**Background**

Adults learning English at home want to practise speaking without an audience. We want an egg-shaped tabletop robot that coaches spoken English. It listens, judges pronunciation and answers aloud. It has no screen and does not move about. People will use it in the kitchen and beside the bath, and rinse it under a tap.

We are a small maker of loudspeakers and home audio. We have no two-shot moulding, and final assembly is by hand at benches.

**Goals**

- A touch on top of the head starts it listening.
- Two coloured eyes show its state. Unlit, they leave the head plain.
- It notices a person who comes within about 1 m.
- Power, wireless, volume up and volume down each have a control, out of sight from the front.
- It runs 2.5 hours away from its charger at a mean draw of 2 W.

**Constraints**

- Volume: 20,000 a year.
- Size: at most 100 mm across and 125 mm high.
- Mass: at most 350 g.
- Water: IPX5 and IPX7. No dust rating is needed.
- Load: a firm tap of 20 N on top of the head.
- Stability: it stays upright on a surface tilted by 10 degrees.
- Charging: 5 V at no more than 0.5 A, standing on a cradle that will be designed to suit the robot.
- Data: a micro-USB type B socket, usable while the robot stands. The cable's plug body measures up to 11 by 8.5 mm.
- Service: the battery can be replaced at a repair bench with ordinary hand tools.
- Cost: at most 50 euros for parts and labour, with tooling spread over 100,000 units.

## Design

**What water, finger and battery ask for**

IPX7 means 1 m of water, or about 10 kPa. That is a small load, but it acts on every joint for half an hour. The jet of IPX5 adds force from any side. So I want few openings, and seals that don't depend on how hard someone turns a screw.

The 20 N tap must reach the table without passing through a seal or a circuit board. With the robot's 3 N of weight, the feet carry 23 N.

Running 2.5 hours at 2 W takes 5 Wh. A 14500 cell of about 0.8 Ah holds 3 Wh, which is too little. One protected 18500 cell holds 3.7 V x 2 Ah = 7.4 Wh, or 3.7 hours. With 80% of its capacity left and 90% conversion that falls to about 2.7 hours, less the charge left at the 3.4 V cut-off, which has to be measured.

**A dry case inside a wet skin**

The simplest base would be one shell that is both skin and seal. The skin has to leave its mould along a line leaning 7 degrees, for the reason given below, while the screw bosses inside stand upright with about 1 degree of draft. In one moulding they would lock. So the base is two pieces. A PC-ABS inner case has its floor and walls in one moulding and keeps the water out. A glossy PC-ABS base shell goes round it and is welded ultrasonically to the case's three legs. That weld needn't be tight, because water between the two runs out at the legs.

**A seam that rises toward the back**

A level seam at the widest height, about 54 mm, would cut through the flat round the rear keys, which reaches 56 mm. It would also put the presence sensor behind the sealed wall. I tilt the seam by 20 degrees, so it lies 38 mm high in front and 69 mm behind. The sensor, 43 mm up, looks out just over the joint, and the keys stay below it. Seen along a line leaning 7 degrees forward, this seam is the egg's outline, so dome and base both draw along that line.

**Closing the egg**

A face gasket would need even screw force all round. I use a radial seal: a 74 x 2 mm silicone O-ring on the case's lip, inside the skirt of a ring that is welded into the dome. The gap of 1.55 mm squeezes the 2 mm cord by 22%. Lip and bore are upright ovals. Cut by the tilted plane they become nearly circular, so a standard O-ring fits and the dome still goes straight down.

The dome ring is clear PC, so a laser can weld it to the diffusing PC dome from behind. Four tubes hang from it and stand on seats in the case. They carry the tap, and the visible seam keeps a 0.3 mm gap. If one tube took all 20 N, its 19 mm² end would see about 1 MPa. The lug that joins it to the ring bends: 20 N x 8.5 mm over about 25 mm³ gives 7 MPa, where PC yields at about 60. Four M2.5 screws enter brass inserts in blind holes from below, each with its own small O-ring.

**Sound downward, face kept plain**

A loudspeaker in the face would need a 40 mm grille beside the microphone. It fires downward instead, through the floor and out under arches about 19 mm high. The microphone faces forward, at right angles to it. The waterproof 40 mm speaker is the heaviest bought part, and here it lies low. An ABS cup clamps its rim on closed-cell foam and carries the chassis.

The eyes need no holes. Each is an RGB LED in a black silicone tube that lights the inside of the translucent dome.

The mouth does need an opening, since PC blocks body heat radiation. Its window is HDPE, 0.8 mm thick, with five moulded lenses. Waterproof tape on a ledge seals it.

**Stacking the inside**

The cell lies crosswise above the speaker. Upright it would reach 99 mm, through the main board's level. A protected 18650, about 69 mm long, needs a radius of 35.7 mm at its corners, and the case has about 35.3 mm there before any holder.

Over the cell come a 1 mm galvanised steel frame plate, the main board, and an ABS carrier with the eyes and the crown's touch electrode. Four screws clamp the stack to the chassis. The plate holds the cell down through foam and screens the board. It stops 6 mm short of the board's front edge, where the antenna is.

**Three legs and the tap**

Four legs on the same circle would stand firmer, with 20 mm from the axis to the tipping line, but they rock on an uneven table. Three legs on a 28.4 mm radius give 14.2 mm. The touch electrode has a radius of 13 mm, so a tap aimed at it falls inside the legs.

**Keys, port and charging**

Four hard ABS caps press through one silicone mat onto tactile switches. The mat's edge bead is the seal. Travel is 0.5 mm: 0.3 mm free and 0.2 mm in the switch. Without two-shot moulding, the mat and the other rubber seals are separate pieces.

The USB socket is a waterproof type in the floor, with a silicone plug over it. An angled lead leaves through the side arch.

Sealed spring pins would be costly charging contacts. The cost aim favours two stamped brass strips, gilt and moulded into the rear leg, with epoxy round them where they enter the case. Cradle and USB each feed the charger through a diode, at 0.45 A at most.

**How it is made at 20,000 a year**

This volume pays for steel moulds, so all rigid plastic pieces are injection moulded. The base shell needs three slides, for slot, keys and label recess. Silicone pieces are compression moulded, foams are die cut, and metal pieces are stamped. Only the four case screws, undone at every opening, get inserts. The other 22 screws form their own threads in moulded bosses, which saves parts and labour.

**Assembly and service**

1. Weld the case into the base shell, with contacts potted and membranes on.
2. Fit keys, microphone, port board, speaker, cup and sensor.
3. Screw down the chassis, lay in the cell, stack plate and board, and plug in the leads from below.
4. Screw on the carrier, plug in its leads and last the cell, and test the open unit.
5. Lower the dome, drive the four case screws, and fit plug, grille, pads and label.

Most leads from below rise through clips in the chassis. No wire goes to the dome, so nobody has to connect anything blind. For a new cell, the two front foot pads come out, four screws release the dome, and four more free the stack once its leads are unplugged.

**Check against the brief**

- Size: met, 86 mm across of 100 and 111 mm high of 125.
- Mass: met, 310 g of 350.
- Running time: met, about 3.3 hours against 2.5 with a new cell and 90% conversion, which spares a quarter of the charge for the cut-off.
- IPX5 and IPX7: to be tested on finished units.
- Tap of 20 N: about 7 MPa in a lug of the dome ring. The case floor under the rear seats and the peak of a real blow are to be tested.
- Tilt of 10 degrees: to be tested. With the centre of mass estimated at 50 mm, 14.2/50 gives 16 degrees.
- Charging: met, 0.45 A at 5 V, under the 0.5 A allowed.
- USB: to be tested with an angled lead, since an 11 by 8.5 mm plug body clears the leg wall by only about 0.2 mm. A straight lead doesn't fit under the standing robot, so an angled one must be supplied. If its body binds, the leg wall needs a recess.
- Touch, eyes and controls: provided, with the keys at the back. Touch through the 2.8 mm crown is to be tested, and so is whether the black tubes show through the unlit dome.
- Presence at 1 m: to be tested. A 0.5 mm window would pass more infrared.
- Battery service: met with hand tools, though most of the stack comes out.
- Volume: moulding and stamping suit 20,000 a year. Hand assembly, about 80 a working day, has still to be timed.
- Cost: not costed. Stamped contacts, thread-forming screws and a single standard cell serve it. Parts, labour and tooling must still be priced against 50 euros.

Some weaknesses remain. A key needs at least 1.6 N at a height of 40.5 mm or more, which is 65 N·mm, while the weight resists with about 43 N·mm. The user has to steady the egg with the same hand, until switch and mat together yield below 0.8 N, as the upper keys at 51.5 mm require. A 20 N tap more than about 16 mm from the axis toward any arch can tip it. If taps may land that far out, which the buyer must say, the legs have to stand wider. On the cradle, at most 2.25 W comes in, and the diode takes over 0.1 W of it. A lesson at 2 W and 90% conversion draws 2.2 W from the cell, so the cell slowly runs down even there. Lessons on the cradle must draw less, unless the buyer accepts pauses to charge.

design.py (build123d, millimetres) builds the pieces and their assembly, and ends with product, the parts list, where each made piece names the folder of its shop programs. Its other words: bodies: what moves as one, the first standing still; joins: how the copies of a body hold; joints: a tree, each at 0 in the pose drawn; stops: copies that meet at the end of a range; cables: drawn only; order: each copy with the way it comes from, and how far; show: about six seconds of the product at work; bends: pressed aside as the other moves; in_place: wound, tied or threaded where it sits; carries: the load of its use; yearly: how many are made in a year; spec: the ratings, loads, sizes and flows of such a product. Part 1 of 3:

FILE: design.py
"""Lesson Pod: an egg-shaped, waterproof tabletop robot that coaches spoken English."""

import functools
import math

from build123d import *


def tan(degrees):
    return math.tan(math.radians(degrees))


def spot(radius, azimuth):
    """A place in plan; the azimuth runs from the face (-y) toward +x."""
    return radius * math.sin(math.radians(azimuth)), -radius * math.cos(math.radians(azimuth))


def pair(x, y):
    return [(x, y), (-x, y)]


# ---- Skin
HEIGHT, RADIUS = 111, 43
PROFILE = [(34.3, 0), (37, 12), (39.5, 24), (41.7, 37), (RADIUS, 54.5), (42.2, 69), (39.8, 81), (35.7, 91), (28.9, 100), (19, 107), (0, HEIGHT)]  # radius, height
FOOT_LEAN = 12.5  # of the skin at the table
SEAM_Z, SEAM_TILT, SEAM_BREAK = 53.5, 20, 0.15  # the seam rises toward the rear
SEAM_GAP = 0.3  # the dome seats on its four tubes, never on the base shell
PULL_TILT = 7  # dome and base shell leave their moulds leaning forward, the way from which the seam is the egg's outline
DRAFT, PIN_DRAFT, SHUT_OFF, ROOT_R = 1, 0.6, 3, 0.5
DOME_WALL, SHELL_WALL = 2.8, 2.2
MOUTH_W, MOUTH_H, MOUTH_Z = 31, 11.2, 39  # an oval that the seam cuts; Z is its centre
WINDOW_T = 0.8  # 0.5 would pass more infrared
MOUTH_LEDGE, MOUTH_PLAY, TAPE_T = 1.8, 0.1, 0.2
FACET_R, FACET_H, FACET_PITCH, FACET_Z = 6.4, 0.3, 5.6, 44  # five lenses of 12 focal length inside the window, pitch in degrees
SLOT_W, SLOT_H, SLOT_Z, SLOT_BEVEL = 3, 1, 25.7, 0.25  # microphone slot
LABEL_W, LABEL_H, LABEL_Z, LABEL_SINK, LABEL_T, LABEL_PLAY = 25, 15.5, 39.5, 0.4, 0.2, 0.4
EYE_AZIMUTH, EYE_Z = 35, 75

# ---- Legs
LEGS = (60, 180, 300)
ARCH_Z, TIP_Z, EDGE_R, WAVE_POWER = 19, 1.2, 1.2, 1.12  # the lower edge is one wave
RIM_ARCH_Z, RIM_TIP_Z, RIM_R, RIM_FLARE = 20.7, 4, 31, 8.5  # the turned-in rim: its top, and its radius at the table
FOOT_CIRCLE_R = 28.4
FOOT_D, FOOT_WAIST_Z, FOOT_TOP, FOOT_HOLE_D = 11.6, 2.6, 4.8, 6.3
PAD_D, PAD_T, PAD_STEM_H, PAD_GRIP, PAD_CORE_D = 10, 0.9, 2.6, 0.6, 3.4
COLUMN_D, COLUMN_DRAFT, COLUMN_FLAT_W, BLEND_W = 11, 0.7, 4, 14.2  # each column blends into the liner
WELL_D, REAR_WELL_D, SPIGOT_D, SPIGOT_H, WELD_GAP = 6.3, 5.6, 8.6, 0.8, 0.1
RIDGE_D, RIDGE_W, RIDGE_H = 8, 0.5, 0.4  # energy director on each spigot's end
LINER_R, LINER_T, LINER_GAP = 31.2, 1.9, 0.3

# ---- Inner case
CASE_WALL, UNDER_Z, FLOOR_Z = 1.8, 21.4, 23.2
CASE_LOW, CASE_HIGH, CASE_HIGH_Z = (34.5, 33.15), (35.8, 33.65), 68  # half axes of its room
# The main seal is radial: the dome ring's skirt squeezes the O-ring onto the case's lip, and the screws carry none of that force.
ORING_ID, ORING_CORD, ORING_STRETCH, GLAND_GAP = 74, 2, 0.3, 1.55  # O-rings of 50 Shore A silicone, greased
GLAND_H, LIP_ROOM, SHOULDER_T, SHOULDER_PLAY = 2.8, 0.2, 1.8, 0.15  # heights count down from the ring's underside
LIP = tuple((ORING_ID + ORING_CORD) / 2 * k - ORING_CORD / 2 + ORING_STRETCH for k in (1, math.cos(math.radians(SEAM_TILT))))
SKIRT_BORE = tuple(v + GLAND_GAP for v in LIP)
SHOULDER = tuple(v - SHOULDER_PLAY for v in SKIRT_BORE)
CASE_SCREWS = [spot(FOOT_CIRCLE_R, 60), spot(FOOT_CIRCLE_R, -60), *pair(19.4, 19.4)]
SEAT_D, SEAT_UNDER_Z, SEAT_Z, SEAT_TOP, SEAT_TIE_W, CASE_SCREW_HOLE_D = 11, 24.6, 27, 30.2, 5, 2.9
SOCKET_D, SOCKET_TOP, FUNNEL_ANGLE = 7, 28.2, 25  # a funnel leads each of the dome ring's tubes onto its seat
CASE_SCREW_D, CASE_SCREW_L, CASE_HEAD_D, CASE_HEAD_H, COLLAR_D, COLLAR_T = 2.5, 8, 4.5, 2.1, 6, 0.6
SCREW_RING_CORD, SCREW_GLAND_D, SCREW_GLAND_H = 1, 4.9, 0.75  # an O-ring under each screw's collar keeps tube and insert dry
VENT_AT, VENT_D, VENT_MEMBRANE_D, MEMBRANE_T, MEMBRANE_RING_W = (-28, 0), 2, 7, 0.15, 1.2
BOSS_D, PILOT_D, SCREW_HOLE_D, LEAD_IN = 4.5, 1.6, 2.3, 0.4  # for 2 mm thread-forming screws
SCREW_L, BOARD_SCREW_L, TIP_ROOM = 8, 10, 0.6
PEG_D, SMALL_PEG_D, PEG_PLAY, PEG_SLOT = 2, 1.4, 0.15, 0.6  # moulded locating pegs; of each pair one has a hole, the other a slot
CONTACT_W, CONTACT_T, CONTACT_L, CONTACT_CORNER_R, CONTACT_EYE_D = 2.8, 0.5, 25, 0.4, 0.8
CONTACT_R, CONTACT_TURN, CONTACT_Z, CONTACT_WINDOW_W, CONTACT_WINDOW_H = 4, 55, 5.7, 2, 3.2  # in the rear leg's column
CONTACT_HOLES = (6, 12, 18.7, CONTACT_L - CONTACT_W / 2)  # two key it into the case, one into the potting, and the last takes the lead
POT, POT_Y, POT_WALL, POT_H, POTTING_H = (10.7, 7), 26, 1.3, 3.2, 2.6  # the well in which epoxy seals both contacts

# ---- Dome ring
RING_T, RING_OUT, RING_OUT_Y, RING_IN = 2.2, (41.7, 40.5), 0.35, (37.1, 34.9)
RING_PILOT, RING_PILOT_T, RING_PILOT_H = (40.05, 38.9), 1.3, 1.8
SKIRT_OUT, SKIRT_LEAN, SKIRT_LEAD, SKIRT_LEAD_ANGLE = (40.45, 38.15), 5, 1.4, 20  # its outside leans with the base shell's wall, and stays clear of it
REBATE_LAND, REBATE_DEPTH, GATE_FLAT = 1.1, 2.5, 0.6
TUBE_D, TUBE_CORE_D, LUG_W, LUG_H, LUG_END_R, LUG_WALL = 6.6, 3.4, 7.6, 6.5, 38.4, 1.5
GUSSET_T, GUSSET_H, GUSSET_END_R = 1.5, 10, 33.4
INSERT_D, INSERT_L, INSERT_HOLE_DEPTH = 3.5, 4, 6.4  # the hole that the heat-set insert asks for; its knurl is left out

# ---- Speaker, its cup and the grille
SPEAKER_D, SPEAKER_RIM_T, SPEAKER_BASKET_H, SPEAKER_MAGNET_D, SPEAKER_MAGNET_T, SPEAKER_PLATE_T = 40, 2, 7, 32, 6, 2
SPEAKER_MOUTH_D, SPEAKER_SEAT_D, SPEAKER_SEAT_T, SPEAKER_SEAT_Z = 34, 40.8, 1.4, 22.8
GASKET_D, GASKET_BORE, GASKET_T, GASKET_SQUEEZE = 40.4, 34.4, 2, 0.65
SPEAKER_Z = SPEAKER_SEAT_Z + GASKET_T - GASKET_SQUEEZE
CUP_D, CUP_WALL, CUP_CEILING, CUP_TOP, EAR_Z, EAR_T, EAR_D = 40.2, 2, 43.7, 45.2, 28.8, 2.4, 5.4
CUP_SCREWS = [spot(23.3, a) for a in (33, -33, 117, -117)]
SPEAKER_LEAD_AZIMUTH, CUP_WIRE_R, CUP_PORT, CUP_PORT_R = -125, 16.6, (6.2, 4.2), 15.1
GRILLE_D, GRILLE_T, GRILLE_DROP, GRILLE_DISH_D, GRILLE_FLAT_D = 61.6, 2, 1.8, 40, 33
GRILLE_SLOT_RS, GRILLE_SLOT_W, GRILLE_SPOKES, GRILLE_SPOKE_W = (3.6, 7.2, 10.8, 14.4), 2.2, 6, 1.6
GRILLE_SCREWS = [*pair(9.4, -26.6), *pair(8.3, 24)]
GRILLE_BOSS_Z = 29.2

# ---- Microphone
MIC_WALL_Y, MIC_PORT_D, MIC_PORT_L, MIC_MEMBRANE_D = -32.4, 2.4, 1.6, 5
MIC_D, MIC_H, MIC_GRIP, MIC_RISE = 6, 2.7, 0.4, 1  # the capsule's axis lies above the port
MIC_CLOTH_D, MIC_CLOTH_T, MIC_HOLE_D, MIC_PITCH, MIC_PAD_D, MIC_PAD_T = 4.4, 0.2, 0.8, 2.2, 1.3, 0.2
BOOT_W, BOOT_H, BOOT_L, BOOT_FRONT, BOOT_CHAMBER_D, BOOT_GRIP, BOOT_TAB = 8.6, 8.4, 4.8, 1.3, 5, 0.5, 0.7
POCKET_RIB, POCKET_LIP = 1.5, 1.4
DUCT_D, DUCT_BORE, DUCT_T, DUCT_SEAT_BORE, DUCT_Y, DUCT_Z, DUCT_LEAN = 9.6, 3.6, 2, 5.6, -36.2, 26.4, 10.5

# ---- USB port
# The robot charges on its cradle. This port is for data, and takes an angled lead that leaves through the side arch while the robot stands.
USB_X, USB_POCKET, USB_POCKET_R, USB_POCKET_Z, USB_TOWER_T, USB_ROOF_T = 26.3, (8.6, 12.4), 2, 24.4, 1.3, 2.5
USB_SHELL, USB_SHELL_R, USB_SHELL_H, USB_MOUTH = (3, 7.6), 0.6, 8, (1.85, 6.9)  # micro-USB type B receptacle; a plug's body, up to 11 x 8.5, stays below the floor
USB_SEAL_T, USB_SEAL_H, USB_SEAL_AT, USB_SEAL_SQUEEZE, USB_LEAD_IN = 1, 1.4, 4.6, 0.22, 0.8  # its silicone collar
PORT_Z, PORT_T, PORT_SCREWS, PORT_LOBE_R, PORT_INNER = 30.6, 1.2, [(30, 8), (30, -8)], 2.7, (22.9, 4.6)
PORT_WIRE_X, PORT_WIRE_PITCH = 31, 2
BUNG_CAP_T, BUNG_LAP, BUNG_RIB, BUNG_PLAY = 1.2, 0.6, 0.4, 0.4
TAB_W, TAB_L, TAB_T, TAB_GAP = 5.6, 5, 1.6, 2.4  # the tab stands off the floor, toward the side arch
TETHER_W, TETHER_T, TETHER_GRIP, TETHER_ROOT, TETHER_END, TETHER_END_D = 3.4, 1, 0.2, (23.2, 0.5), (13.2, 15.8), 5
TETHER_HELD, STUD_D, STUD_L, STUD_PLAY = 3.2, 3, 2, 0.3  # the grille holds only the tether's end, by its stud; the rest hangs free

# ---- Rear keys
KEY_Y, KEY_Z, KEY_PITCH = 26.2, 46, 11  # the key board's face; depths below count outward from it
KEY_FREE, SWITCH_TRAVEL = 0.3, 0.2  # the free travel keeps a switch open at the worst of the tolerances
KEY_TRAVEL = KEY_FREE + SWITCH_TRAVEL
KEY_CHANNEL_W, KEY_PANEL, KEY_SHELL_IN, KEY_SHELL_OUT, KEY_TOP = 24, 4.3, 12.8, 14.8, 15.7
KEY_HOLE_RUN = 1.2  # the holes run on past the wall, which curves in behind the lower keys
KEY_D, KEY_PLAY, KEY_FLANGE_D, KEY_FLANGE_T, KEY_WALL, KEY_POST_D, KEY_RECESS_W = 6.4, 0.4, 8, 0.9, 1.1, 1.7, 20.6
MAT_W, MAT_RIM, MAT_WEB_Z, MAT_WEB, MAT_PAD_D, MAT_RECESS_D, MAT_BEAD_W = 23.4, 1.7, 2.6, 0.5, 5, 3.6, 1
MAT_BEAD_SQUEEZE, MAT_FOOT_SQUEEZE, MAT_PRELOAD, MAT_RIB_X, MAT_RIB_T = 0.3, 0.55, 0.2, 6.1, 1.3
SWITCH_BODY, SWITCH_H, SWITCH_BUTTON_D, SWITCH_BUTTON_H = (4.2, 3.2, 1.8), 2.5, 2.2, 1.5
KEY_BOARD, KEY_BOARD_T, KEY_SCREW_X, KEY_BOSS_L, KEY_WIRE_PITCH = (37, 24), 1.6, 15.6, 8.4, 1.8
KEY_RIB_X, KEY_RIB_T, KEY_RIB_L, KEY_NOTCH_H = 13.2, 1.3, 3, 2.6  # the key board stands on two ribs, in notches of its lower edge
KEYS = [(sx * KEY_PITCH / 2, sy * KEY_PITCH / 2) for sy in (1, -1) for sx in (1, -1)]

# ---- Presence sensor
SENSOR_Y, SENSOR_Z, SENSOR_BOARD, SENSOR_BOARD_T, SENSOR_SCREW_X = -24.6, 43, (21, 15), 1.2, 7.7
SENSOR_WIRE_Z, SENSOR_WIRE_PITCH = 6, 1.8
SENSOR_BOSS_L, SENSOR_PEGS, SENSOR_PEG_L, SENSOR_RIB_T = 6.6, pair(SENSOR_SCREW_X, -4.2), 2.2, 2
CAN_D, CAN_FLANGE_D, CAN_H, CAN_PIN_R, CAN_PIN_D, CAN_HOLE_D = 8.2, 9.2, 4.5, 2.54, 0.45, 0.7  # TO-5

# ---- Cell and chassis
CELL_D, CELL_L, CELL_Z, CELL_PLAY, CELL_END_PLAY = 18.6, 54, 55.5, 0.3, 0.6  # 18500, 50 long, with 4 for its protection board and shrink sleeve
CELL_PAD, CELL_PAD_R, CELL_PAD_T = (28, 7), 1, 1.5
DECK_Z, DECK_T, TROUGH_T, TROUGH_WINDOW, END_STOP_T = 50.4, 2, 1.6, (41, 10), 1.6
DECK_OUTLINE = [(0, -17.6), (20, -17.6), (20, -10), (31.4, -10), (31.4, 11), (30, 15.4), (23.6, 15.4), (23.6, 11.6), (15.2, 11.6), (15.2, 20.4), (12.6, 23.2), (6, 23.2), (4, 18.4), (0, 18.4)]
DECK_PEGS, DECK_PEG_L = [(0, -14.4), (0, 14.4)], 3
STACK_PEGS, STACK_POST, STACK_PEG_L = pair(29.6, 0), (2.8, 5), 5  # they locate frame plate and main board until these are screwed down
DECK_SCREWS = [*pair(6.2, -14.4), *pair(6.2, 14.4)]
PILLARS, PILLAR_CORE_D = [*pair(13.3, -13), *pair(10, 20)], 2.4
FRONT_RISER, REAR_RISER, SIDE_RISER, KEY_RISER_Y, CELL_RISER_Y = (17.8, -13.2), (12.8, 13.4), (26.8, 13.2), 29, 14.2  # where the leads come up
CLIP_ROOM, CLIP_PINCH, CLIP_NECK_L, CLIP_MOUTH = 0.6, 0.15, 0.4, 1.6  # each wire snaps through a neck that is narrower than it is
FRONT_LEAN_Z, FRONT_LEAN = 55, 0.8  # above their clips the front leads lean away from the frame plate
SIGNAL_WIRE, PORT_WIRE, POWER_WIRE, CELL_WIRE = 0.6, 0.8, 0.9, 1.1  # AWG 32, 28, 26 and 24, over the insulation

# ---- Frame plate and main board
PLATE_Z, PLATE_T, PLATE_D, PLATE_FRONT_Y, EMBOSS_D, EMBOSS_H = 65.8, 1, 63, -18.5, 4.8, 0.6
MAIN_T, MAIN_D, MAIN_FRONT_Y, MAIN_NOTCH_W, MAIN_REAR_Y, BOARD_HOLE_D = 1.6, 63, -24.5, 9, 10.9, 2.2
PILLAR_TOP = PLATE_Z + EMBOSS_H
MAIN_Z = PILLAR_TOP + PLATE_T
MAIN_TOP = MAIN_Z + MAIN_T
SERIES = {"SH": (1, 3, 2.9, 4.25, 6.3), "GH": (1.25, 4.5, 4.25, 4.05, 7.3), "PH": (2, 5.95, 5, 6.6, 8.6)}  # JST: pitch, width over the pins, depth, height, mated height
PLUG_GRIP = 0.06
SOCKETS = {  # series, ways, x, y, turn
    "cell": ("PH", 3, -24.4, 4.8, 90), "speaker": ("GH", 2, -14.8, 1.7, 0), "dock": ("GH", 3, 15.4, 6.2, 0), "usb": ("GH", 4, 24.6, 6.2, 0),
    "microphone": ("SH", 2, -17.8, -4.6, 0), "sensor": ("SH", 4, 17.8, -4.6, 0), "left eye": ("SH", 3, 26, -4.6, 0), "right eye": ("SH", 3, -26, -4.6, 0),
    "keys": ("SH", 5, 0, 23, 0), "touch": ("SH", 2, 0, 17, 0)}

# ---- Eyes and crown
EYE_BOARD, EYE_BOARD_RISE, EYE_BOARD_T, EYE_BOARD_R, EYE_WIRE_Z, EYE_WIRE_PITCH = (8.4, 13.2), 0.8, 1, 27, 5.8, 1.8
EYE_LEAD_TURN, EYE_LEAD_PITCH = [(6.4, -25), (4.9, -95), (4.9, -160)], 0.7  # radius and azimuth of the leads' corners round the carrier's leg
LED_BODY = (2.2, 2, 0.85)
EYE_BORE, EYE_TUBE_WALL, EYE_FLANGE_T, EYE_GRIP = (4.8, 7), 0.8, 1.7, 0.5
EYE_STOP, EYE_TIP_R = (3.6, 4.8), 34.5  # the dome ring passes the tip straight; its opening throws a spot of 6 x 8 on the dome
RAIL_T, RAIL_LIP = 1.2, 0.8
CARRIER_Z, CARRIER_T, CARRIER_HUB_D, CARRIER_ARM_W = 82.6, 2, 27, 8.4
LEG_D, LEG_BORE, LEG_FOOT_T = 6.8, 4.2, 1.8
CARRIER_PEGS, CARRIER_PEG_L, CARRIER_RIB_D = [(-13.3, -16.6), (6.4, 18.7)], 1.5, 2.2
PILLAR_PILOT = BOARD_SCREW_L - LEG_FOOT_T - MAIN_T - PLATE_T + TIP_ROOM
CROWN_D, CROWN_HOLE_D, CROWN_PAD_D, CROWN_PAD_BORE, CROWN_PAD_T, CROWN_PRELOAD = 21, 6, 19, 11, 4, 0.4
CROWN_Z = HEIGHT - DOME_WALL - CROWN_PAD_T + CROWN_PRELOAD
ELECTRODE_D, ELECTRODE_T = 26, 0.2

SEAM = Plane(origin=(0, 0, SEAM_Z), x_dir=(1, 0, 0), z_dir=(0, -tan(SEAM_TILT), 1))
SEAL = Plane(origin=(0, 0, SEAM_Z - RING_T / SEAM.z_dir.Z), x_dir=(1, 0, 0), z_dir=SEAM.z_dir)
KEY_PLANE = Plane(origin=(0, KEY_Y, KEY_Z), x_dir=(-1, 0, 0), z_dir=(0, 1, -tan(DRAFT)))
SENSOR_PLANE = Plane(origin=(0, SENSOR_Y, SENSOR_Z), x_dir=(1, 0, 0), z_dir=(0, -1, 0))
MIC_PLANE = Plane(origin=(0, MIC_WALL_Y, DUCT_Z), x_dir=(1, 0, 0), z_dir=(0, 1, tan(DRAFT)))  # its y points down
MEMBRANE_PLANE = Plane(origin=(0, MIC_WALL_Y - MIC_PORT_L, DUCT_Z), x_dir=(1, 0, 0), z_dir=(0, -1, 0))
DUCT_PLANE = Plane(origin=(0, DUCT_Y, DUCT_Z), x_dir=(1, 0, 0), z_dir=(0, -1, -tan(DUCT_LEAN)))
FEET = [spot(FOOT_CIRCLE_R, a) for a in LEGS]
ON_FLOOR = (Align.CENTER, Align.CENTER, Align.MIN)
UP, DOWN, FRONT, BACK = (0, 0, 1), (0, 0, -1), (0, -1, 0), (0, 1, 0)


# ---- Shapes that several pieces share

@functools.cache
def meridian(depth):
    """The egg's profile, a depth under the skin, in the YZ plane."""
    skin = Edge.make_spline([Vector(0, r, z) for r, z in PROFILE], tangents=[Vector(0, tan(FOOT_LEAN), 1), Vector(0, -1, 0)])
    if not depth:
        return skin
    steps = [k / 40 for k in range(41)]
    return Edge.make_spline([skin @ t + Vector(1, 0, 0).cross(skin % t) * depth for t in steps], tangents=[skin % 0, skin % 1])


@functools.cache
def egg(depth=0):
    foot, crown = meridian(depth) @ 0, meridian(depth) @ 1
    section = Face(Wire([meridian(depth), Edge.make_line(crown, (0, 0, foot.Z)), Edge.make_line((0, 0, foot.Z), foot)]))
    return Solid.revolve(section, 360, Axis.Z)


def skin_radius(z, depth=0):
    return min((meridian(depth) @ (k / 400) for k in range(401)), key=lambda p: abs(p.Z - z)).Y


@functools.cache
def under_wave(tip, arch):
    """All that lies under a wave with a trough at each leg."""
    turns = range(10, 370, 10)
    rise = [tip + (arch - tip) * ((1 + math.cos(math.radians(len(LEGS) * a))) / 2) ** WAVE_POWER for a in turns]
    edges = [Edge.make_spline([Vector(*spot(r, a), z) for a, z in zip(turns, rise)], periodic=True, parameters=list(range(len(turns) + 1))) for r in (20, 50)]
    return Solid.extrude(Face.make_surface_from_curves(*edges), (0, 0, -30))


def posts(places, root, tip, d, draft=DRAFT, mode=Mode.ADD):
    """Round bosses or core pins along z, d across at the tip and growing toward the root."""
    grown = d / 2 + abs(tip - root) * tan(draft)
    with Locations(*[(x, y, min(root, tip)) for x, y in places]):
        if draft:
            Cone(*((grown, d / 2) if root < tip else (d / 2, grown)), abs(tip - root), align=ON_FLOOR, mode=mode)
        else:
            Cylinder(d / 2, abs(tip - root), align=ON_FLOOR, mode=mode)


def drafted(sketch, amount, angle=DRAFT):
    """A sketch drawn out along z, narrowing as it goes."""
    solids = []
    for face in sketch.faces():
        prism = Solid.extrude(face, (0, 0, amount))
        sides = [f for f in prism.faces() if abs(f.normal_at().Z) < 1e-3]
        solids.append(prism.draft(sides, Plane(face.center(), z_dir=(0, 0, amount)), angle))
    return solids


def roots(builder, *heights):
    """The inside corners that lie level at these heights."""
    return [e for e in builder.edges() if any(all(abs((e @ t).Z - z) < 1e-3 for t in (0, 0.3, 0.7)) for z in heights) and e.is_interior]


def pilot_depth(clamped):
    return SCREW_L - clamped + TIP_ROOM


def pilots(places, face, depth, way=-1, mode=Mode.SUBTRACT):
    """Pilot holes for the thread-forming screws, of their size half way down, with a lead-in."""
    posts(places, face, face + way * depth, PILOT_D - depth * tan(PIN_DRAFT), PIN_DRAFT, mode)
    posts(places, face, face + way * LEAD_IN, PILOT_D, 35, mode)


def pegs(places, root, tip, d, draft=PIN_DRAFT):
    """Locating pegs along z, d across at the root, with a lead-in."""
    neck = tip - math.copysign(LEAD_IN, tip - root)
    d -= 2 * abs(neck - root) * tan(draft)
    posts(places, root, neck, d, draft)
    posts(places, neck, tip, d - 2 * LEAD_IN * tan(30), 30)


def peg_holes(places, d):
    """A hole for the first of two pegs, and for the second a slot that points at it."""
    (x0, y0), (x1, y1) = places
    with BuildSketch(mode=Mode.PRIVATE) as holes:
        with Locations((x0, y0)):
            Circle((d + PEG_PLAY) / 2)
        with Locations((x1, y1)):
            SlotOverall(d + PEG_PLAY + PEG_SLOT, d + PEG_PLAY, math.degrees(math.atan2(y1 - y0, x1 - x0)))
    return holes.sketch


def oval_band(half_axes, plane, root, tip, y=0, angle=DRAFT + 0.5):
    """An upright oval between two planes that lie parallel to a slanted one, narrowing from root to tip."""
    with BuildPart() as band:
        for offset in (root, tip):
            less = abs(offset - root) * tan(angle)
            with BuildSketch(Plane((0, y, plane.origin.Z + y * tan(SEAM_TILT) + offset / plane.z_dir.Z), plane.x_dir, plane.z_dir)):
                Ellipse(half_axes[0] - less, (half_axes[1] - less) / plane.z_dir.Z)
        loft(ruled=True)
    return band.part


def mouth(inset, above):
    """The mouth's oval as a prism through the face, from a height above the seam."""
    with BuildPart() as prism:
        with BuildSketch(Plane.XZ.offset(RADIUS + 2)):
            with Locations((0, MOUTH_Z)):
                Ellipse(MOUTH_W / 2 - inset + 0.3, MOUTH_H - inset + 0.3)
        with BuildSketch(Plane.XZ.offset(RADIUS - 10)):
            with Locations((0, MOUTH_Z)):
                Ellipse(MOUTH_W / 2 - inset - 0.6, MOUTH_H - inset - 0.6)
        loft(ruled=True)
        split(bisect_by=SEAM.offset(above), keep=Keep.TOP)
    return prism.part


def rear_of(plane):
    """Where a plane along the seam leaves the skin at the rear."""
    y = RADIUS
    for _ in range(4):
        y = skin_radius(plane.origin.Z + (y - plane.origin.Y) * tan(SEAM_TILT))
    return Vector(0, y, plane.origin.Z + (y - plane.origin.Y) * tan(SEAM_TILT))


def slide_plane(point, way):
    """Square to the front (-1) or the rear (1) slide of a leaning mould."""
    return Plane(origin=point, x_dir=(-way, 0, 0), z_dir=(0, way, way * tan(PULL_TILT)))


def microphone_slot(length):
    skin = slide_plane((0, -skin_radius(SLOT_Z), SLOT_Z), -1)
    with BuildPart() as slot:
        for out, grow in ((-SHELL_WALL - 0.3, 0), (-SLOT_BEVEL, 0), (SLOT_BEVEL, 2 * SLOT_BEVEL), (length, 2 * SLOT_BEVEL)):
            with BuildSketch(skin.offset(out)):
                SlotOverall(SLOT_W + 2 * grow, SLOT_H + 2 * grow)
        loft(ruled=True)
    return slot.part


def key_recess(length):
    """The flat round the rear keys, and their four holes."""
    way = slide_plane((0, 0, 0), 1).z_dir
    with BuildPart() as recess:
        with BuildSketch(KEY_PLANE.offset(KEY_SHELL_OUT), mode=Mode.PRIVATE) as flat:
            RectangleRounded(KEY_RECESS_W, KEY_RECESS_W, (KEY_RECESS_W - KEY_PITCH) / 2)
        with BuildSketch(KEY_PLANE.offset(KEY_SHELL_IN - KEY_HOLE_RUN), mode=Mode.PRIVATE) as holes:
            with Locations(*[(x, y - ((KEY_SHELL_OUT - KEY_SHELL_IN) / 2 + KEY_HOLE_RUN) * tan(PULL_TILT + DRAFT)) for x, y in KEYS]):
                Circle(KEY_D / 2 + KEY_PLAY * 0.75)
        extrude(flat.sketch, length, dir=way)
        extrude(holes.sketch, length, dir=way)
    return recess.part


def label_patch(play):
    with BuildPart() as patch:
        with BuildSketch(Plane.YZ.offset(RADIUS - 10)):
            with Locations((0, LABEL_Z)):
                RectangleRounded(LABEL_W - 2 * play, LABEL_H - 2 * play, 1.2 - play)
        extrude(amount=12)
    return patch.part


def case_body(grow, low):
    """The inner case's room, grown by a wall, from a height up."""
    with BuildPart() as body:
        for z in (low, CASE_HIGH_Z):
            share = (z - UNDER_Z) / (CASE_HIGH_Z - UNDER_Z)
            with BuildSketch(Plane.XY.offset(z)):
                Ellipse(*(a + (b - a) * share + grow for a, b in zip(CASE_LOW, CASE_HIGH)))
        loft(ruled=True)
    return body.part


def behind_key_wall(depth, flare=0):
    """All that lies behind a depth into the stepped rear wall: two shoulders for the key board, and a channel for the mat."""
    lean = (KEY_Z - UNDER_Z) * tan(DRAFT)
    x, y = KEY_CHANNEL_W / 2 + depth, KEY_Y - lean + depth
    with BuildPart() as block:
        with BuildSketch(Plane.XY.offset(UNDER_Z), mode=Mode.PRIVATE) as plan:
            Polygon((-RADIUS, y), (-x - flare, y), (-x, y + KEY_PANEL), (x, y + KEY_PANEL), (x + flare, y), (RADIUS, y), (RADIUS, RADIUS), (-RADIUS, RADIUS), align=None)
        add(drafted(plan.sketch, CASE_HIGH_Z - UNDER_Z + 2))
    return block.part


def microphone_port(length):
    """Through the case's front wall; water presses the membrane onto the floor of its outer pocket."""
    with BuildPart() as port:
        posts([(0, 0)], -MIC_PORT_L - 0.1, 0, MIC_PORT_D, 0)
        posts([(0, 0)], length, 0, DUCT_SEAT_BORE)
    return MEMBRANE_PLANE.location * port.part


def key_pilots():
    """For the key board's screws; they taper, since the wall leans and their pins draw out level."""
    with BuildPart() as holes:
        posts(pair(KEY_SCREW_X, 0), -0.5, pilot_depth(KEY_BOARD_T), PILOT_D - 0.2, DRAFT + PIN_DRAFT)
    return KEY_PLANE.location * holes.part


def pot_room(height):
    """The inside of the potting well."""
    with BuildSketch(Plane.XY.offset(FLOOR_Z), mode=Mode.PRIVATE) as plan:
        with Locations((0, POT_Y)):
            RectangleRounded(*POT, 1)
    return drafted(plan.sketch, height, -DRAFT)


def contact_places():
    return [Pos(*FEET[1], CONTACT_Z) * Rot(0, 0, turn) * Pos(0, -CONTACT_R, 0) * Rot(90, 0, 0) for turn in (CONTACT_TURN, -CONTACT_TURN)]


# ---- Outer pieces

def make_dome():
    with BuildPart() as dome:
        add(egg())
        split(bisect_by=SEAM, keep=Keep.TOP)
        chamfer(dome.faces().filter_by(GeomType.PLANE)[0].edges(), SEAM_BREAK)
        add(egg(DOME_WALL), mode=Mode.SUBTRACT)
        add(mouth(0, -1) - egg(WINDOW_T + TAPE_T), mode=Mode.SUBTRACT)  # the window's ledge
        add(mouth(MOUTH_LEDGE, MOUTH_LEDGE), mode=Mode.SUBTRACT)
    return dome.part


def make_mouth_window():
    with BuildPart() as window:
        add(egg())
        add(mouth(MOUTH_PLAY, MOUTH_PLAY), mode=Mode.INTERSECT)
        add(egg(WINDOW_T), mode=Mode.SUBTRACT)
        centre = skin_radius(FACET_Z, WINDOW_T) + FACET_R - FACET_H
        for k in range(-2, 3):
            add(Pos(*spot(centre, k * FACET_PITCH), FACET_Z) * Solid.make_sphere(FACET_R) & egg(WINDOW_T / 2))
    return window.part


def make_window_tape():
    with BuildPart() as tape:
        add(egg(WINDOW_T))
        add(mouth(2 * MOUTH_PLAY, 2 * MOUTH_PLAY), mode=Mode.INTERSECT)
        add(egg(WINDOW_T + TAPE_T), mode=Mode.SUBTRACT)
        add(mouth(MOUTH_LEDGE, MOUTH_LEDGE), mode=Mode.SUBTRACT)
    return tape.part


def make_base_shell():
    with BuildPart() as room:
        add(egg(SHELL_WALL))
        add(under_wave(RIM_TIP_Z, RIM_ARCH_Z), mode=Mode.SUBTRACT)
        with Locations(KEY_PLANE.offset(KEY_SHELL_IN) * Pos(0, -3.4)):  # the wall's flat behind the keys
            Box(30, 30, 5, align=ON_FLOOR, mode=Mode.SUBTRACT)
    with BuildPart() as foot:  # every side of it clears the leaning pull
        slope = tan(PULL_TILT + DRAFT)
        with BuildSketch(Plane.XZ):
            Polygon((0, PAD_T), (FOOT_D / 2 - (FOOT_WAIST_Z - PAD_T) * slope, PAD_T), (FOOT_D / 2, FOOT_WAIST_Z), (FOOT_D / 2 - (FOOT_TOP - FOOT_WAIST_Z) * slope, FOOT_TOP), (0, FOOT_TOP), align=None)
        revolve(axis=Axis.Z)
        posts([(0, 0)], FOOT_TOP, 0, FOOT_HOLE_D, PULL_TILT + DRAFT, Mode.SUBTRACT)
        posts([(0, 0)], FOOT_TOP, FOOT_TOP - SPIGOT_H - WELD_GAP, SPIGOT_D + 0.2, PULL_TILT + DRAFT, Mode.SUBTRACT)
    with BuildPart() as shell:
        add(egg())
        split(bisect_by=SEAM.offset(-SEAM_GAP), keep=Keep.BOTTOM)
        chamfer(shell.faces().filter_by(GeomType.PLANE).sort_by(Axis.Z)[-1].edges(), SEAM_BREAK)
        add(under_wave(TIP_Z, ARCH_Z), mode=Mode.SUBTRACT)
        fillet([e for e in shell.edges() if all(math.hypot((e @ t).X, (e @ t).Y) > RIM_R and (e @ t).Z < ARCH_Z + 0.5 for t in (0, 0.5, 1))], EDGE_R)
        posts([(0, 0)], UNDER_Z, -1, 2 * RIM_R, RIM_FLARE, Mode.SUBTRACT)
        add(room.part, mode=Mode.SUBTRACT)
        add(split(egg(REBATE_LAND), SEAM.offset(-REBATE_DEPTH), mode=Mode.PRIVATE), mode=Mode.SUBTRACT)  # takes the dome ring
        posts(FEET, FOOT_TOP + 0.2, 0, SPIGOT_D + 0.7, 0, Mode.SUBTRACT)
        with Locations(*FEET):
            add(foot.part)
        add(microphone_slot(5), mode=Mode.SUBTRACT)
        add(key_recess(6), mode=Mode.SUBTRACT)
        add(label_patch(0) - egg(LABEL_SINK), mode=Mode.SUBTRACT)
    return shell.part


def make_label():
    with BuildPart() as label:
        add(egg(LABEL_SINK - LABEL_T))
        add(label_patch(LABEL_PLAY), mode=Mode.INTERSECT)
        add(egg(LABEL_SINK), mode=Mode.SUBTRACT)
    return label.part


def make_foot_pad():
    with BuildPart() as pad:
        Cylinder(PAD_D / 2, PAD_T, align=ON_FLOOR)
        fillet(pad.edges().group_by(Axis.Z)[0], 0.6)
        neck = FOOT_HOLE_D + 2 * PAD_T * tan(PULL_TILT + DRAFT) + PAD_GRIP
        posts([(0, 0)], PAD_T + PAD_STEM_H, PAD_T, neck, PULL_TILT - 2)  # the stem spreads in the foot's hole
        chamfer(pad.edges().group_by(Axis.Z)[-1], 0.7)
        posts([(0, 0)], PAD_T + PAD_STEM_H, PAD_T + 0.4, PAD_CORE_D, mode=Mode.SUBTRACT)
    return pad.part


# ---- The sealed case

def weld_ridge():
    with BuildPart(mode=Mode.PRIVATE) as ridge:
        with BuildSketch(Plane.XZ):
            Polygon(((RIDGE_D - RIDGE_W) / 2, 0), (RIDGE_D / 2, -RIDGE_H), ((RIDGE_D + RIDGE_W) / 2, 0), align=None)
        revolve(axis=Axis.Z)
    return ridge.part


def make_inner_case():
    under_shoulder = SEAL.offset(-GLAND_H - SHOULDER_T)
    with BuildPart() as room:
        add(case_body(0, FLOOR_Z))
        fillet(room.edges().group_by(Axis.Z)[0], ROOT_R)
        add(behind_key_wall(0), mode=Mode.SUBTRACT)
        with Locations(MIC_PLANE):  # flat for the microphone's boot
            Box(20, 2 * (FLOOR_Z + BOOT_H - DUCT_Z) - 0.8, 3, align=(Align.CENTER, Align.CENTER, Align.MAX), mode=Mode.SUBTRACT)
        add(split(case_body(0, FLOOR_Z), SEAL.offset(-GLAND_H), mode=Mode.PRIVATE))  # over the key wall the lip stands free
    with BuildPart() as relief:
        add(behind_key_wall(CASE_WALL, flare=0.4))
        split(bisect_by=under_shoulder, keep=Keep.BOTTOM)
        split(bisect_by=Plane(origin=(0, KEY_Y, FLOOR_Z + 0.1), z_dir=(0, tan(DRAFT), 1)), keep=Keep.TOP)
    with BuildPart() as legs:
        posts([(0, 0)], FLOOR_Z - 1, 0, 2 * (LINER_R + LINER_T) - 0.8)
        posts([(0, 0)], 0, FLOOR_Z - 1, 2 * LINER_R, mode=Mode.SUBTRACT)
        with BuildSketch(Plane.XY.offset(FLOOR_Z - 1), mode=Mode.PRIVATE) as blends:
            with Locations(*[Rot(0, 0, a) for a in LEGS]):
                half = BLEND_W / 2 + 0.6
                Polygon((-half, -LINER_R + 0.4), (0, -LINER_R - 1), (half, -LINER_R + 0.4), (COLUMN_D / 2 - 0.3, -FOOT_CIRCLE_R + 0.6), (-COLUMN_D / 2 + 0.3, -FOOT_CIRCLE_R + 0.6), align=None)
        add(drafted(blends.sketch, FOOT_TOP - FLOOR_Z, COLUMN_DRAFT))
        add(under_wave(RIM_TIP_Z + LINER_GAP, RIM_ARCH_Z + LINER_GAP), mode=Mode.SUBTRACT)
        posts(FEET, FOOT_TOP, 0, COLUMN_D + 1, 0, Mode.SUBTRACT)
        posts(FEET, FLOOR_Z - 1, FOOT_TOP, COLUMN_D, COLUMN_DRAFT)
        with Locations(Pos(0, FOOT_CIRCLE_R - math.sqrt(COLUMN_D ** 2 - COLUMN_FLAT_W ** 2) / 2, FOOT_TOP) * Rot(COLUMN_DRAFT, 0, 0)):  # the rear column's flat
            Box(COLUMN_D, 2, 2 * FLOOR_Z, align=(Align.CENTER, Align.MAX, Align.CENTER), mode=Mode.SUBTRACT)
        add(egg(SHELL_WALL + LINER_GAP), mode=Mode.INTERSECT)
        posts(FEET, FOOT_TOP, FOOT_TOP - SPIGOT_H, SPIGOT_D, 0)  # locate the legs for welding
        with Locations(*[(x, y, FOOT_TOP - SPIGOT_H) for x, y in FEET]):
            add(weld_ridge())
    with BuildPart() as duct_seat:
        with BuildSketch(Plane.XZ.offset(CASE_LOW[1] + CASE_WALL / 2)):
            with Locations((0, DUCT_Z)):
                Circle(DUCT_D / 2 - 0.2)
                Trapezoid(DUCT_D - 0.4, 12, 90 + DRAFT, align=(Align.CENTER, Align.MIN))
        extrude(amount=3)
        split(bisect_by=DUCT_PLANE, keep=Keep.BOTTOM)
        split(bisect_by=under_shoulder, keep=Keep.BOTTOM)
    with BuildPart() as case:
        add(case_body(CASE_WALL, UNDER_Z))
        add(duct_seat.part)
        split(bisect_by=under_shoulder.offset(SHOULDER_T / 2), keep=Keep.BOTTOM)
        add(relief.part, mode=Mode.SUBTRACT)
        add(oval_band(SHOULDER, SEAL, -GLAND_H - SHOULDER_T, -GLAND_H))
        add(oval_band(LIP, SEAL, -GLAND_H, -LIP_ROOM))
        with Locations(*[KEY_PLANE.offset(1) * Pos(x, 0) for x in (KEY_SCREW_X, -KEY_SCREW_X)]):
            Cone(BOSS_D / 2 + 0.2, BOSS_D / 2, KEY_BOSS_L - 1, align=ON_FLOOR)
        add(room.part, mode=Mode.SUBTRACT)
        add(legs.part)
        # speaker seat
        posts([(0, 0)], FLOOR_Z, EAR_Z - 0.4, SPEAKER_SEAT_D + 2 * SPEAKER_SEAT_T)
        posts(CUP_SCREWS, FLOOR_Z, EAR_Z, BOSS_D)
        # USB tower
        with BuildSketch(Plane.XY.offset(FLOOR_Z), mode=Mode.PRIVATE) as tower:
            with Locations((USB_X, 0)):
                RectangleRounded(*(v + 2 * USB_TOWER_T for v in USB_POCKET), USB_POCKET_R + USB_TOWER_T)
        add(drafted(tower.sketch, USB_POCKET_Z + USB_ROOF_T - FLOOR_Z))
        posts(PORT_SCREWS, FLOOR_Z, PORT_Z, BOSS_D - 0.3)
        posts([(0, 0)], EAR_Z + 1, SPEAKER_SEAT_Z, SPEAKER_SEAT_D, mode=Mode.SUBTRACT)
        posts([(0, 0)], FLOOR_Z, UNDER_Z, SPEAKER_MOUTH_D, mode=Mode.SUBTRACT)
        with BuildSketch(Plane.XY.offset(UNDER_Z), mode=Mode.PRIVATE) as pocket:
            with Locations((USB_X, 0)):
                RectangleRounded(*USB_POCKET, USB_POCKET_R)
        add(drafted(pocket.sketch, USB_POCKET_Z - UNDER_Z), mode=Mode.SUBTRACT)
        for z, flare in ((0, 0), (USB_ROOF_T - USB_LEAD_IN, 0), (USB_ROOF_T, USB_LEAD_IN * tan(25))):  # the socket's collar seals in the roof
            grow = USB_SEAL_T - USB_SEAL_SQUEEZE + flare
            with BuildSketch(Plane.XY.offset(USB_POCKET_Z + z)):
                with Locations((USB_X, 0)):
                    RectangleRounded(*(v + 2 * grow for v in USB_SHELL), USB_SHELL_R + grow)
        loft(ruled=True, mode=Mode.SUBTRACT)
        # case screws: two through the front legs, two through notches in the grille
        posts(CASE_SCREWS, FLOOR_Z, SEAT_TOP, SEAT_D)
        with BuildSketch(Plane.XY.offset(FLOOR_Z), mode=Mode.PRIVATE) as ties:  # the front seats to the wall, the rear ones to the speaker's seat
            for x, y in CASE_SCREWS:
                with Locations(Pos(x, y) * Rot(0, 0, math.degrees(math.atan2(y, x)) + 180 * (y > 0)) * Pos(SEAT_D / 2, 0)):
                    Rectangle(2.2, SEAT_TIE_W)
            (x, y), (port_x, port_y) = CASE_SCREWS[0], PORT_SCREWS[1]  # and one to the port board's boss
            with Locations(Pos(x, y) * Rot(0, 0, math.degrees(math.atan2(port_y - y, port_x - x))) * Pos(SEAT_D / 2, 0)):
                Rectangle(2.4, SEAT_TIE_W / 2)
        add(drafted(ties.sketch, SEAT_Z + 1 - FLOOR_Z))
        posts(CASE_SCREWS, SEAT_TOP, SEAT_Z, SOCKET_D, mode=Mode.SUBTRACT)
        posts(CASE_SCREWS, SEAT_TOP, SOCKET_TOP, SOCKET_D, FUNNEL_ANGLE, Mode.SUBTRACT)
        posts(CASE_SCREWS[:2], 0, SEAT_UNDER_Z, WELL_D, PIN_DRAFT, Mode.SUBTRACT)
        posts(CASE_SCREWS[2:], UNDER_Z, SEAT_UNDER_Z, WELL_D, mode=Mode.SUBTRACT)
        posts(FEET[1:2], 0, UNDER_Z, REAR_WELL_D, PIN_DRAFT, Mode.SUBTRACT)
        posts(CASE_SCREWS, SEAT_UNDER_Z, SEAT_UNDER_Z + SCREW_GLAND_H, SCREW_GLAND_D, 0, Mode.SUBTRACT)
        posts(CASE_SCREWS, SEAT_UNDER_Z, SEAT_Z, CASE_SCREW_HOLE_D, 0, Mode.SUBTRACT)
        posts(GRILLE_SCREWS, FLOOR_Z, GRILLE_BOSS_Z, BOSS_D - 0.3)
        # potting well, between the speaker's seat and the key wall
        with BuildSketch(Plane.XY.offset(FLOOR_Z), mode=Mode.PRIVATE) as pot:
            with Locations((0, POT_Y)):
                Rectangle(POT[0] + 2 * POT_WALL + 0.3, POT[1] + 2 * POT_WALL + 1.2)
        add(drafted(pot.sketch, POT_H))
        pilots(GRILLE_SCREWS, UNDER_Z, pilot_depth(GRILLE_T), 1)
        pilots(CUP_SCREWS, EAR_Z, pilot_depth(EAR_T))
        pilots(PORT_SCREWS, PORT_Z, pilot_depth(PORT_T))
        posts([VENT_AT], FLOOR_Z, UNDER_Z, VENT_D, 0, Mode.SUBTRACT)
        # microphone pocket: two hooked ribs hold the boot against the wall
        x, y = BOOT_W / 2 - BOOT_GRIP / 2, MIC_WALL_Y + BOOT_L - BOOT_GRIP
        with BuildSketch(Plane.XY.offset(FLOOR_Z), mode=Mode.PRIVATE) as ribs:
            Polygon((x, MIC_WALL_Y - 0.8), (x + POCKET_RIB, MIC_WALL_Y - 0.8), (x + POCKET_RIB, y + POCKET_RIB), (x - POCKET_LIP, y + POCKET_RIB), (x - POCKET_LIP, y), (x, y), align=None)
            mirror(about=Plane.YZ)
        add(drafted(ribs.sketch, BOOT_H, PIN_DRAFT))
        add(microphone_port(4), mode=Mode.SUBTRACT)
        # keys; the mat stands on two ribs
        with BuildSketch(Plane.XY.offset(FLOOR_Z), mode=Mode.PRIVATE) as ribs:
            with Locations(*pair(MAT_RIB_X, KEY_Y + KEY_PANEL + 0.4)):
                Rectangle(MAT_RIB_T, 3.2, align=(Align.CENTER, Align.MAX))
        add(drafted(ribs.sketch, KEY_Z - KEY_CHANNEL_W / 2 - FLOOR_Z, PIN_DRAFT))
        add(pot_room(POT_H), mode=Mode.SUBTRACT)
        height = KEY_Z - KEY_BOARD[1] / 2 + KEY_NOTCH_H - PEG_PLAY / 2 - FLOOR_Z
        with BuildSketch(Plane.XY.offset(FLOOR_Z), mode=Mode.PRIVATE) as ribs:
            with Locations(*pair(KEY_RIB_X, KEY_Y + 0.4)):
                Rectangle(KEY_RIB_T + 2 * height * tan(PIN_DRAFT), KEY_RIB_L + 0.8, align=(Align.CENTER, Align.MAX))
        add(drafted(ribs.sketch, height, PIN_DRAFT))
        with Locations(KEY_PLANE.offset(KEY_PANEL - 1)):
            with Locations(*KEYS):
                Cylinder((KEY_D + KEY_PLAY) / 2, CASE_WALL + 2, align=ON_FLOOR, mode=Mode.SUBTRACT)
        add(key_pilots(), mode=Mode.SUBTRACT)
        # charging contacts, bare at two windows in the rear leg
        with Locations(*contact_places()):
            add(make_charging_contact(), mode=Mode.SUBTRACT)
            with Locations((0, FOOT_TOP - CONTACT_Z, CONTACT_T)):
                Box(CONTACT_WINDOW_W, CONTACT_WINDOW_H, 2, align=(Align.CENTER, Align.MIN, Align.MIN), mode=Mode.SUBTRACT)
    return case.part


def make_charging_contact():
    with BuildPart() as contact:
        with BuildSketch():
            RectangleRounded(CONTACT_W, CONTACT_L, CONTACT_CORNER_R, align=(Align.CENTER, Align.MIN))
            with Locations(*[(0, y) for y in CONTACT_HOLES]):
                Circle(CONTACT_EYE_D / 2, mode=Mode.SUBTRACT)
        extrude(amount=CONTACT_T)
    return contact.part


def make_contact_potting():
    """Poured once the leads are soldered on."""
    with BuildPart() as potting:
        add(pot_room(POTTING_H))
        with Locations(*contact_places()):
            add(make_charging_contact(), mode=Mode.SUBTRACT)
    return potting.part


def make_dome_ring():
    with BuildPart() as ring:
        add(oval_band(RING_OUT, SEAL, 0, RING_T, RING_OUT_Y))
        split(bisect_by=Plane(origin=(RING_OUT[0] - GATE_FLAT, 0, SEAL.origin.Z), z_dir=(1, 0, tan(DRAFT))), keep=Keep.BOTTOM)  # keeps the gate's stub clear of the shell
        add(oval_band(RING_PILOT, SEAM, -1, RING_PILOT_H))  # locates the dome for welding
        add(oval_band([v - RING_PILOT_T for v in RING_PILOT], SEAM, 3, 0), mode=Mode.SUBTRACT)
        add(oval_band(RING_IN, SEAL, 3, -1), mode=Mode.SUBTRACT)
        with BuildPart(mode=Mode.PRIVATE) as skirt:  # its bore closes the main seal's gland, from a long lead-in
            add(oval_band(SKIRT_OUT, SEAL, 0, -GLAND_H - SKIRT_LEAD, angle=SKIRT_LEAN))
            add(oval_band(SKIRT_BORE, SEAL, -GLAND_H, 0), mode=Mode.SUBTRACT)
            mouth_axes = [v + SKIRT_LEAD * tan(SKIRT_LEAD_ANGLE) for v in SKIRT_BORE]
            add(oval_band(mouth_axes, SEAL, -GLAND_H - SKIRT_LEAD, -GLAND_H, angle=SKIRT_LEAD_ANGLE), mode=Mode.SUBTRACT)
        add(skirt.part)
        for x, y in CASE_SCREWS:
            r, turn = math.hypot(x, y), math.degrees(math.atan2(y, x))
            level = SEAL.origin.Z + y * tan(SEAM_TILT)
            top = level + LUG_H + max(y, 0) * 0.15
            along = Pos(x, y) * Rot(0, 0, turn)
            with BuildPart(mode=Mode.PRIVATE) as lug:  # a channel from the screw's tube to the ring
                with BuildSketch(Plane.XY.offset(level - 6), mode=Mode.PRIVATE) as plan:
                    with Locations(along):
                        Circle(LUG_W / 2 + 0.1)
                        Rectangle(LUG_END_R - r, LUG_W + 0.2, align=(Align.MIN, Align.CENTER))
                add(drafted(plan.sketch, top - level + 6))
                split(bisect_by=SEAL, keep=Keep.TOP)
            add(lug.part)
            posts([(x, y)], level + 2, SEAT_Z + LEAD_IN, TUBE_D, PIN_DRAFT)
            posts([(x, y)], SEAT_Z + LEAD_IN, SEAT_Z, TUBE_D - 2 * LEAD_IN * tan(35), 35)
            with BuildPart(mode=Mode.PRIVATE) as gusset:
                with BuildSketch(Plane.XY.offset(level + 4), mode=Mode.PRIVATE) as plan:
                    with Locations(along * Pos(TUBE_D / 2 - 1, 0)):
                        Rectangle(GUSSET_END_R - r - TUBE_D / 2 + 1, GUSSET_T + 0.2, align=(Align.MIN, Align.CENTER))
                add(drafted(plan.sketch, -GUSSET_H - 4, PIN_DRAFT))
                split(bisect_by=Plane(along * Pos(TUBE_D / 2, 0, level - GUSSET_H + 1) * Rot(0, -55, 0)), keep=Keep.TOP)
                split(bisect_by=SEAL.offset(1), keep=Keep.BOTTOM)
            add(gusset.part)
            with BuildPart(mode=Mode.PRIVATE) as hollow:
                with BuildSketch(Plane.XY.offset(top), mode=Mode.PRIVATE) as plan:
                    with Locations(along):
                        Circle(LUG_W / 2 - LUG_WALL)
                        Rectangle(LUG_END_R - r - LUG_WALL, LUG_W - 2 * LUG_WALL, align=(Align.MIN, Align.CENTER))
                add(drafted(plan.sketch, -12))
                split(bisect_by=SEAM, keep=Keep.TOP)
            add(hollow.part, mode=Mode.SUBTRACT)
            posts([(x, y)], level + 5, SEAT_Z + INSERT_HOLE_DEPTH + LUG_WALL, TUBE_CORE_D, PIN_DRAFT, Mode.SUBTRACT)
            posts([(x, y)], SEAT_Z, SEAT_Z + INSERT_L, INSERT_D - 0.09, PIN_DRAFT, Mode.SUBTRACT)
            posts([(x, y)], SEAT_Z, SEAT_Z + INSERT_HOLE_DEPTH, CASE_SCREW_HOLE_D, PIN_DRAFT, Mode.SUBTRACT)
    return ring.part


def along_tether(length, aside=0):
    """A place on the USB plug's tether, from its end; x points along it."""
    run = Vector(*TETHER_ROOT) - Vector(*TETHER_END)
    return Pos(*TETHER_END) * Rot(0, 0, math.degrees(math.atan2(run.Y, run.X))) * Pos(length, aside)


def tether(play):
    """The USB plug's tether in plan, with the disc at its end."""
    with BuildSketch(mode=Mode.PRIVATE) as plan:
        with Locations(along_tether(0)):
            Circle(TETHER_END_D / 2 + play)
            Rectangle(math.dist(TETHER_ROOT, TETHER_END), TETHER_W + 2 * play, align=(Align.MIN, Align.CENTER))
    return plan.sketch

def make_grille():
    low = UNDER_Z - GRILLE_T
    with BuildPart() as grille:
        with BuildSketch(Plane.XZ):  # dished, to clear the cone
            flat, dish = GRILLE_FLAT_D / 2, GRILLE_DISH_D / 2
            Polygon((0, low - GRILLE_DROP), (flat + 0.6, low - GRILLE_DROP), (dish + 0.6, low), (GRILLE_D / 2, low), (GRILLE_D / 2, UNDER_Z), (dish, UNDER_Z), (flat, UNDER_Z - GRILLE_DROP), (0, UNDER_Z - GRILLE_DROP), align=None)
        revolve(axis=Axis.Z)
        with BuildSketch(Plane.XY.offset(UNDER_Z)) as openings:
            for r in reversed(GRILLE_SLOT_RS):
                Circle(r + GRILLE_SLOT_W / 2)
                Circle(r - GRILLE_SLOT_W / 2, mode=Mode.SUBTRACT)
            with PolarLocations(0, GRILLE_SPOKES):
                Rectangle(flat, GRILLE_SPOKE_W, align=(Align.MIN, Align.CENTER), mode=Mode.SUBTRACT)
            fillet([v for v in openings.vertices() if math.hypot(v.X, v.Y) > GRILLE_SLOT_RS[0]], ROOT_R)
            with Locations(*FEET):  # notches for the legs
                Circle(COLUMN_D / 2 + 0.6)
            for x, y in CASE_SCREWS[2:]:  # for the rear case screws
                with Locations(Pos(x, y) * Rot(0, 0, math.degrees(math.atan2(y, x))) * Pos(WELL_D / 2, 0)):
                    SlotCenterToCenter(WELL_D, WELL_D + 0.6)
            with Locations(*[Rot(0, 0, a) * Pos(0, -FOOT_CIRCLE_R + 1.2) for a in LEGS]):  # for the columns' blends
                Trapezoid(BLEND_W + 5, 4, 45, align=(Align.CENTER, Align.MAX))
            x = USB_X - USB_POCKET[0] / 2 - BUNG_LAP - 0.5  # and for the USB plug, its tether and its tab
            half = TETHER_W / 2 + BUNG_PLAY
            Polygon((x, FEET[0][1]), (x + 12, FEET[0][1]), (x + 12, CASE_SCREWS[2][1]), CASE_SCREWS[2], along_tether(TETHER_HELD, half).position, (x, TETHER_ROOT[1]), align=None)
            with Locations(along_tether(TETHER_HELD)):
                Rectangle(math.dist(TETHER_ROOT, TETHER_END), 2 * half, align=(Align.MIN, Align.CENTER))
            with Locations(TETHER_END):
                Circle((STUD_D + STUD_PLAY) / 2)
            with Locations(VENT_AT):
                Circle(VENT_D / 2 + 0.2)
            with Locations(*GRILLE_SCREWS):
                Circle(SCREW_HOLE_D / 2)
        extrude(amount=-5, mode=Mode.SUBTRACT)
        with BuildSketch(Plane.XY.offset(UNDER_Z)):  # holds the end of the plug's tether
            add(tether(0.15))
        extrude(amount=TETHER_GRIP - TETHER_T, mode=Mode.SUBTRACT)
    return grille.part


def make_usb_plug():
    with BuildPart() as plug:
        with BuildSketch(Plane.XY.offset(UNDER_Z)):
            with Locations((USB_X - BUNG_LAP / 2, 0)):
                RectangleRounded(USB_POCKET[0] + BUNG_LAP, USB_POCKET[1] + 2 * BUNG_LAP, USB_POCKET_R + BUNG_LAP)
        extrude(amount=-BUNG_CAP_T)
        with BuildSketch(Plane.XY.offset(UNDER_Z)):
            add(tether(0))
        extrude(amount=-TETHER_T)
        pegs([TETHER_END], UNDER_Z - TETHER_T, UNDER_Z - TETHER_T - STUD_L, STUD_D)
        with BuildSketch(Plane.YZ.offset(USB_X - BUNG_LAP / 2)):  # the tab: a finger's nail goes in over it
            y, top = USB_POCKET[1] / 2 + BUNG_LAP, UNDER_Z - TAB_GAP
            Polygon((y, UNDER_Z), (y - TAB_T, UNDER_Z), (y - TAB_T, top - TAB_T), (y + TAB_L, top - TAB_T), (y + TAB_L, top), (y, top), align=None)
            fillet(vertices().group_by(Axis.Y)[0], ROOT_R)
        extrude(amount=TAB_W / 2, both=True)
        for z, grow in ((0, -0.15), (0.7, -0.15), (1.1, BUNG_RIB), (1.6, BUNG_RIB), (USB_POCKET_Z - UNDER_Z - 0.2, -0.3)):  # body, sealing rib, lead-in
            with BuildSketch(Plane.XY.offset(UNDER_Z + z)):
                with Locations((USB_X, 0)):
                    RectangleRounded(*(v + 2 * grow for v in USB_POCKET), USB_POCKET_R + grow)
        loft(ruled=True)
        with BuildSketch(Plane.XY.offset(UNDER_Z)):
            with Locations((USB_X, 0)):
                RectangleRounded(*(v + 2 * BUNG_PLAY for v in USB_SHELL), 1)
        extrude(amount=4, mode=Mode.SUBTRACT)
    return plug.part


def flat_ring(d, bore, t):
    with BuildPart() as ring:
        with BuildSketch():
            Circle(d / 2)
            Circle(bore / 2, mode=Mode.SUBTRACT)
        extrude(amount=t)
    return ring.part


def make_speaker_gasket():
    return flat_ring(GASKET_D, GASKET_BORE, GASKET_T)


def make_crown_pad():
    return flat_ring(CROWN_PAD_D, CROWN_PAD_BORE, CROWN_PAD_T)


def make_cell_pad():
    with BuildPart() as pad:
        with BuildSketch():
            RectangleRounded(*CELL_PAD, CELL_PAD_R)
        extrude(amount=CELL_PAD_T)
    return pad.part


def make_microphone_duct():
    return flat_ring(DUCT_D, DUCT_BORE, DUCT_T)


def make_microphone_boot():
    """Its origin is the port; the capsule goes in from +z, past four tabs."""
    with BuildPart() as boot:
        with BuildSketch():
            with Locations((0, -MIC_RISE)):
                RectangleRounded(BOOT_W, BOOT_H, 0.8)
        extrude(amount=BOOT_L)
        with Locations((0, -MIC_RISE, BOOT_FRONT)):
            Cylinder((MIC_D - MIC_GRIP) / 2, BOOT_L, align=ON_FLOOR, mode=Mode.SUBTRACT)
        with BuildSketch(Plane.XY.offset(BOOT_FRONT + MIC_H)):
            with Locations((0, -MIC_RISE)):
                with PolarLocations(MIC_D / 2, 4, 45):
                    Rectangle(2 * BOOT_TAB, 1.2)
        extrude(amount=BOOT_L - BOOT_FRONT - MIC_H)
        posts([(0, -MIC_RISE)], 0, BOOT_FRONT, BOOT_CHAMBER_D, 0, Mode.SUBTRACT)
    return boot.part


# ---- Keys, drawn in the key board's frame

def make_key_cap():
    base = KEY_PANEL - KEY_FLANGE_T
    with BuildPart() as cap:
        posts([(0, 0)], KEY_PANEL, KEY_TOP, KEY_D - 0.2, PIN_DRAFT)
        fillet(cap.edges().group_by(Axis.Z)[-1], 0.7)
        posts([(0, 0)], base, KEY_PANEL, KEY_FLANGE_D, 0)
        posts([(0, 0)], base, KEY_TOP - KEY_WALL - 0.2, KEY_D - 2 * KEY_WALL - 0.2, PIN_DRAFT, Mode.SUBTRACT)
        posts([(0, 0)], KEY_TOP - KEY_WALL, base, KEY_POST_D - 0.4, PIN_DRAFT)  # bears on the switch through the mat
    return cap.part


def make_key_mat():
    """As moulded: the key board squeezes its rim, and the caps push its pads back."""
    top = KEY_PANEL - KEY_FLANGE_T + MAT_PRELOAD
    with BuildPart() as mat:
        with BuildSketch(Plane.XY.offset(-MAT_FOOT_SQUEEZE)):
            RectangleRounded(MAT_W, MAT_W, 4)
            RectangleRounded(MAT_W - 2 * MAT_RIM, MAT_W - 2 * MAT_RIM, 4 - MAT_RIM, mode=Mode.SUBTRACT)
        extrude(amount=MAT_FOOT_SQUEEZE + KEY_PANEL - 0.2)
        with BuildSketch():  # sealing bead
            RectangleRounded(MAT_W - 0.4, MAT_W - 0.4, 3.8)
            RectangleRounded(MAT_W - 0.4 - 2 * MAT_BEAD_W, MAT_W - 0.4 - 2 * MAT_BEAD_W, 3.8 - MAT_BEAD_W, mode=Mode.SUBTRACT)
        extrude(amount=KEY_PANEL + MAT_BEAD_SQUEEZE)
        with BuildSketch(Plane.XY.offset(MAT_WEB_Z)):
            RectangleRounded(MAT_W - MAT_RIM, MAT_W - MAT_RIM, 3)
        extrude(amount=MAT_WEB)
        posts(KEYS, MAT_WEB_Z, top, MAT_PAD_D, 0)
        posts(KEYS, MAT_WEB_Z, SWITCH_H + KEY_FREE + MAT_PRELOAD, MAT_RECESS_D, 0, Mode.SUBTRACT)  # after the click, the pad's rim lands on the switch's body
    return mat.part
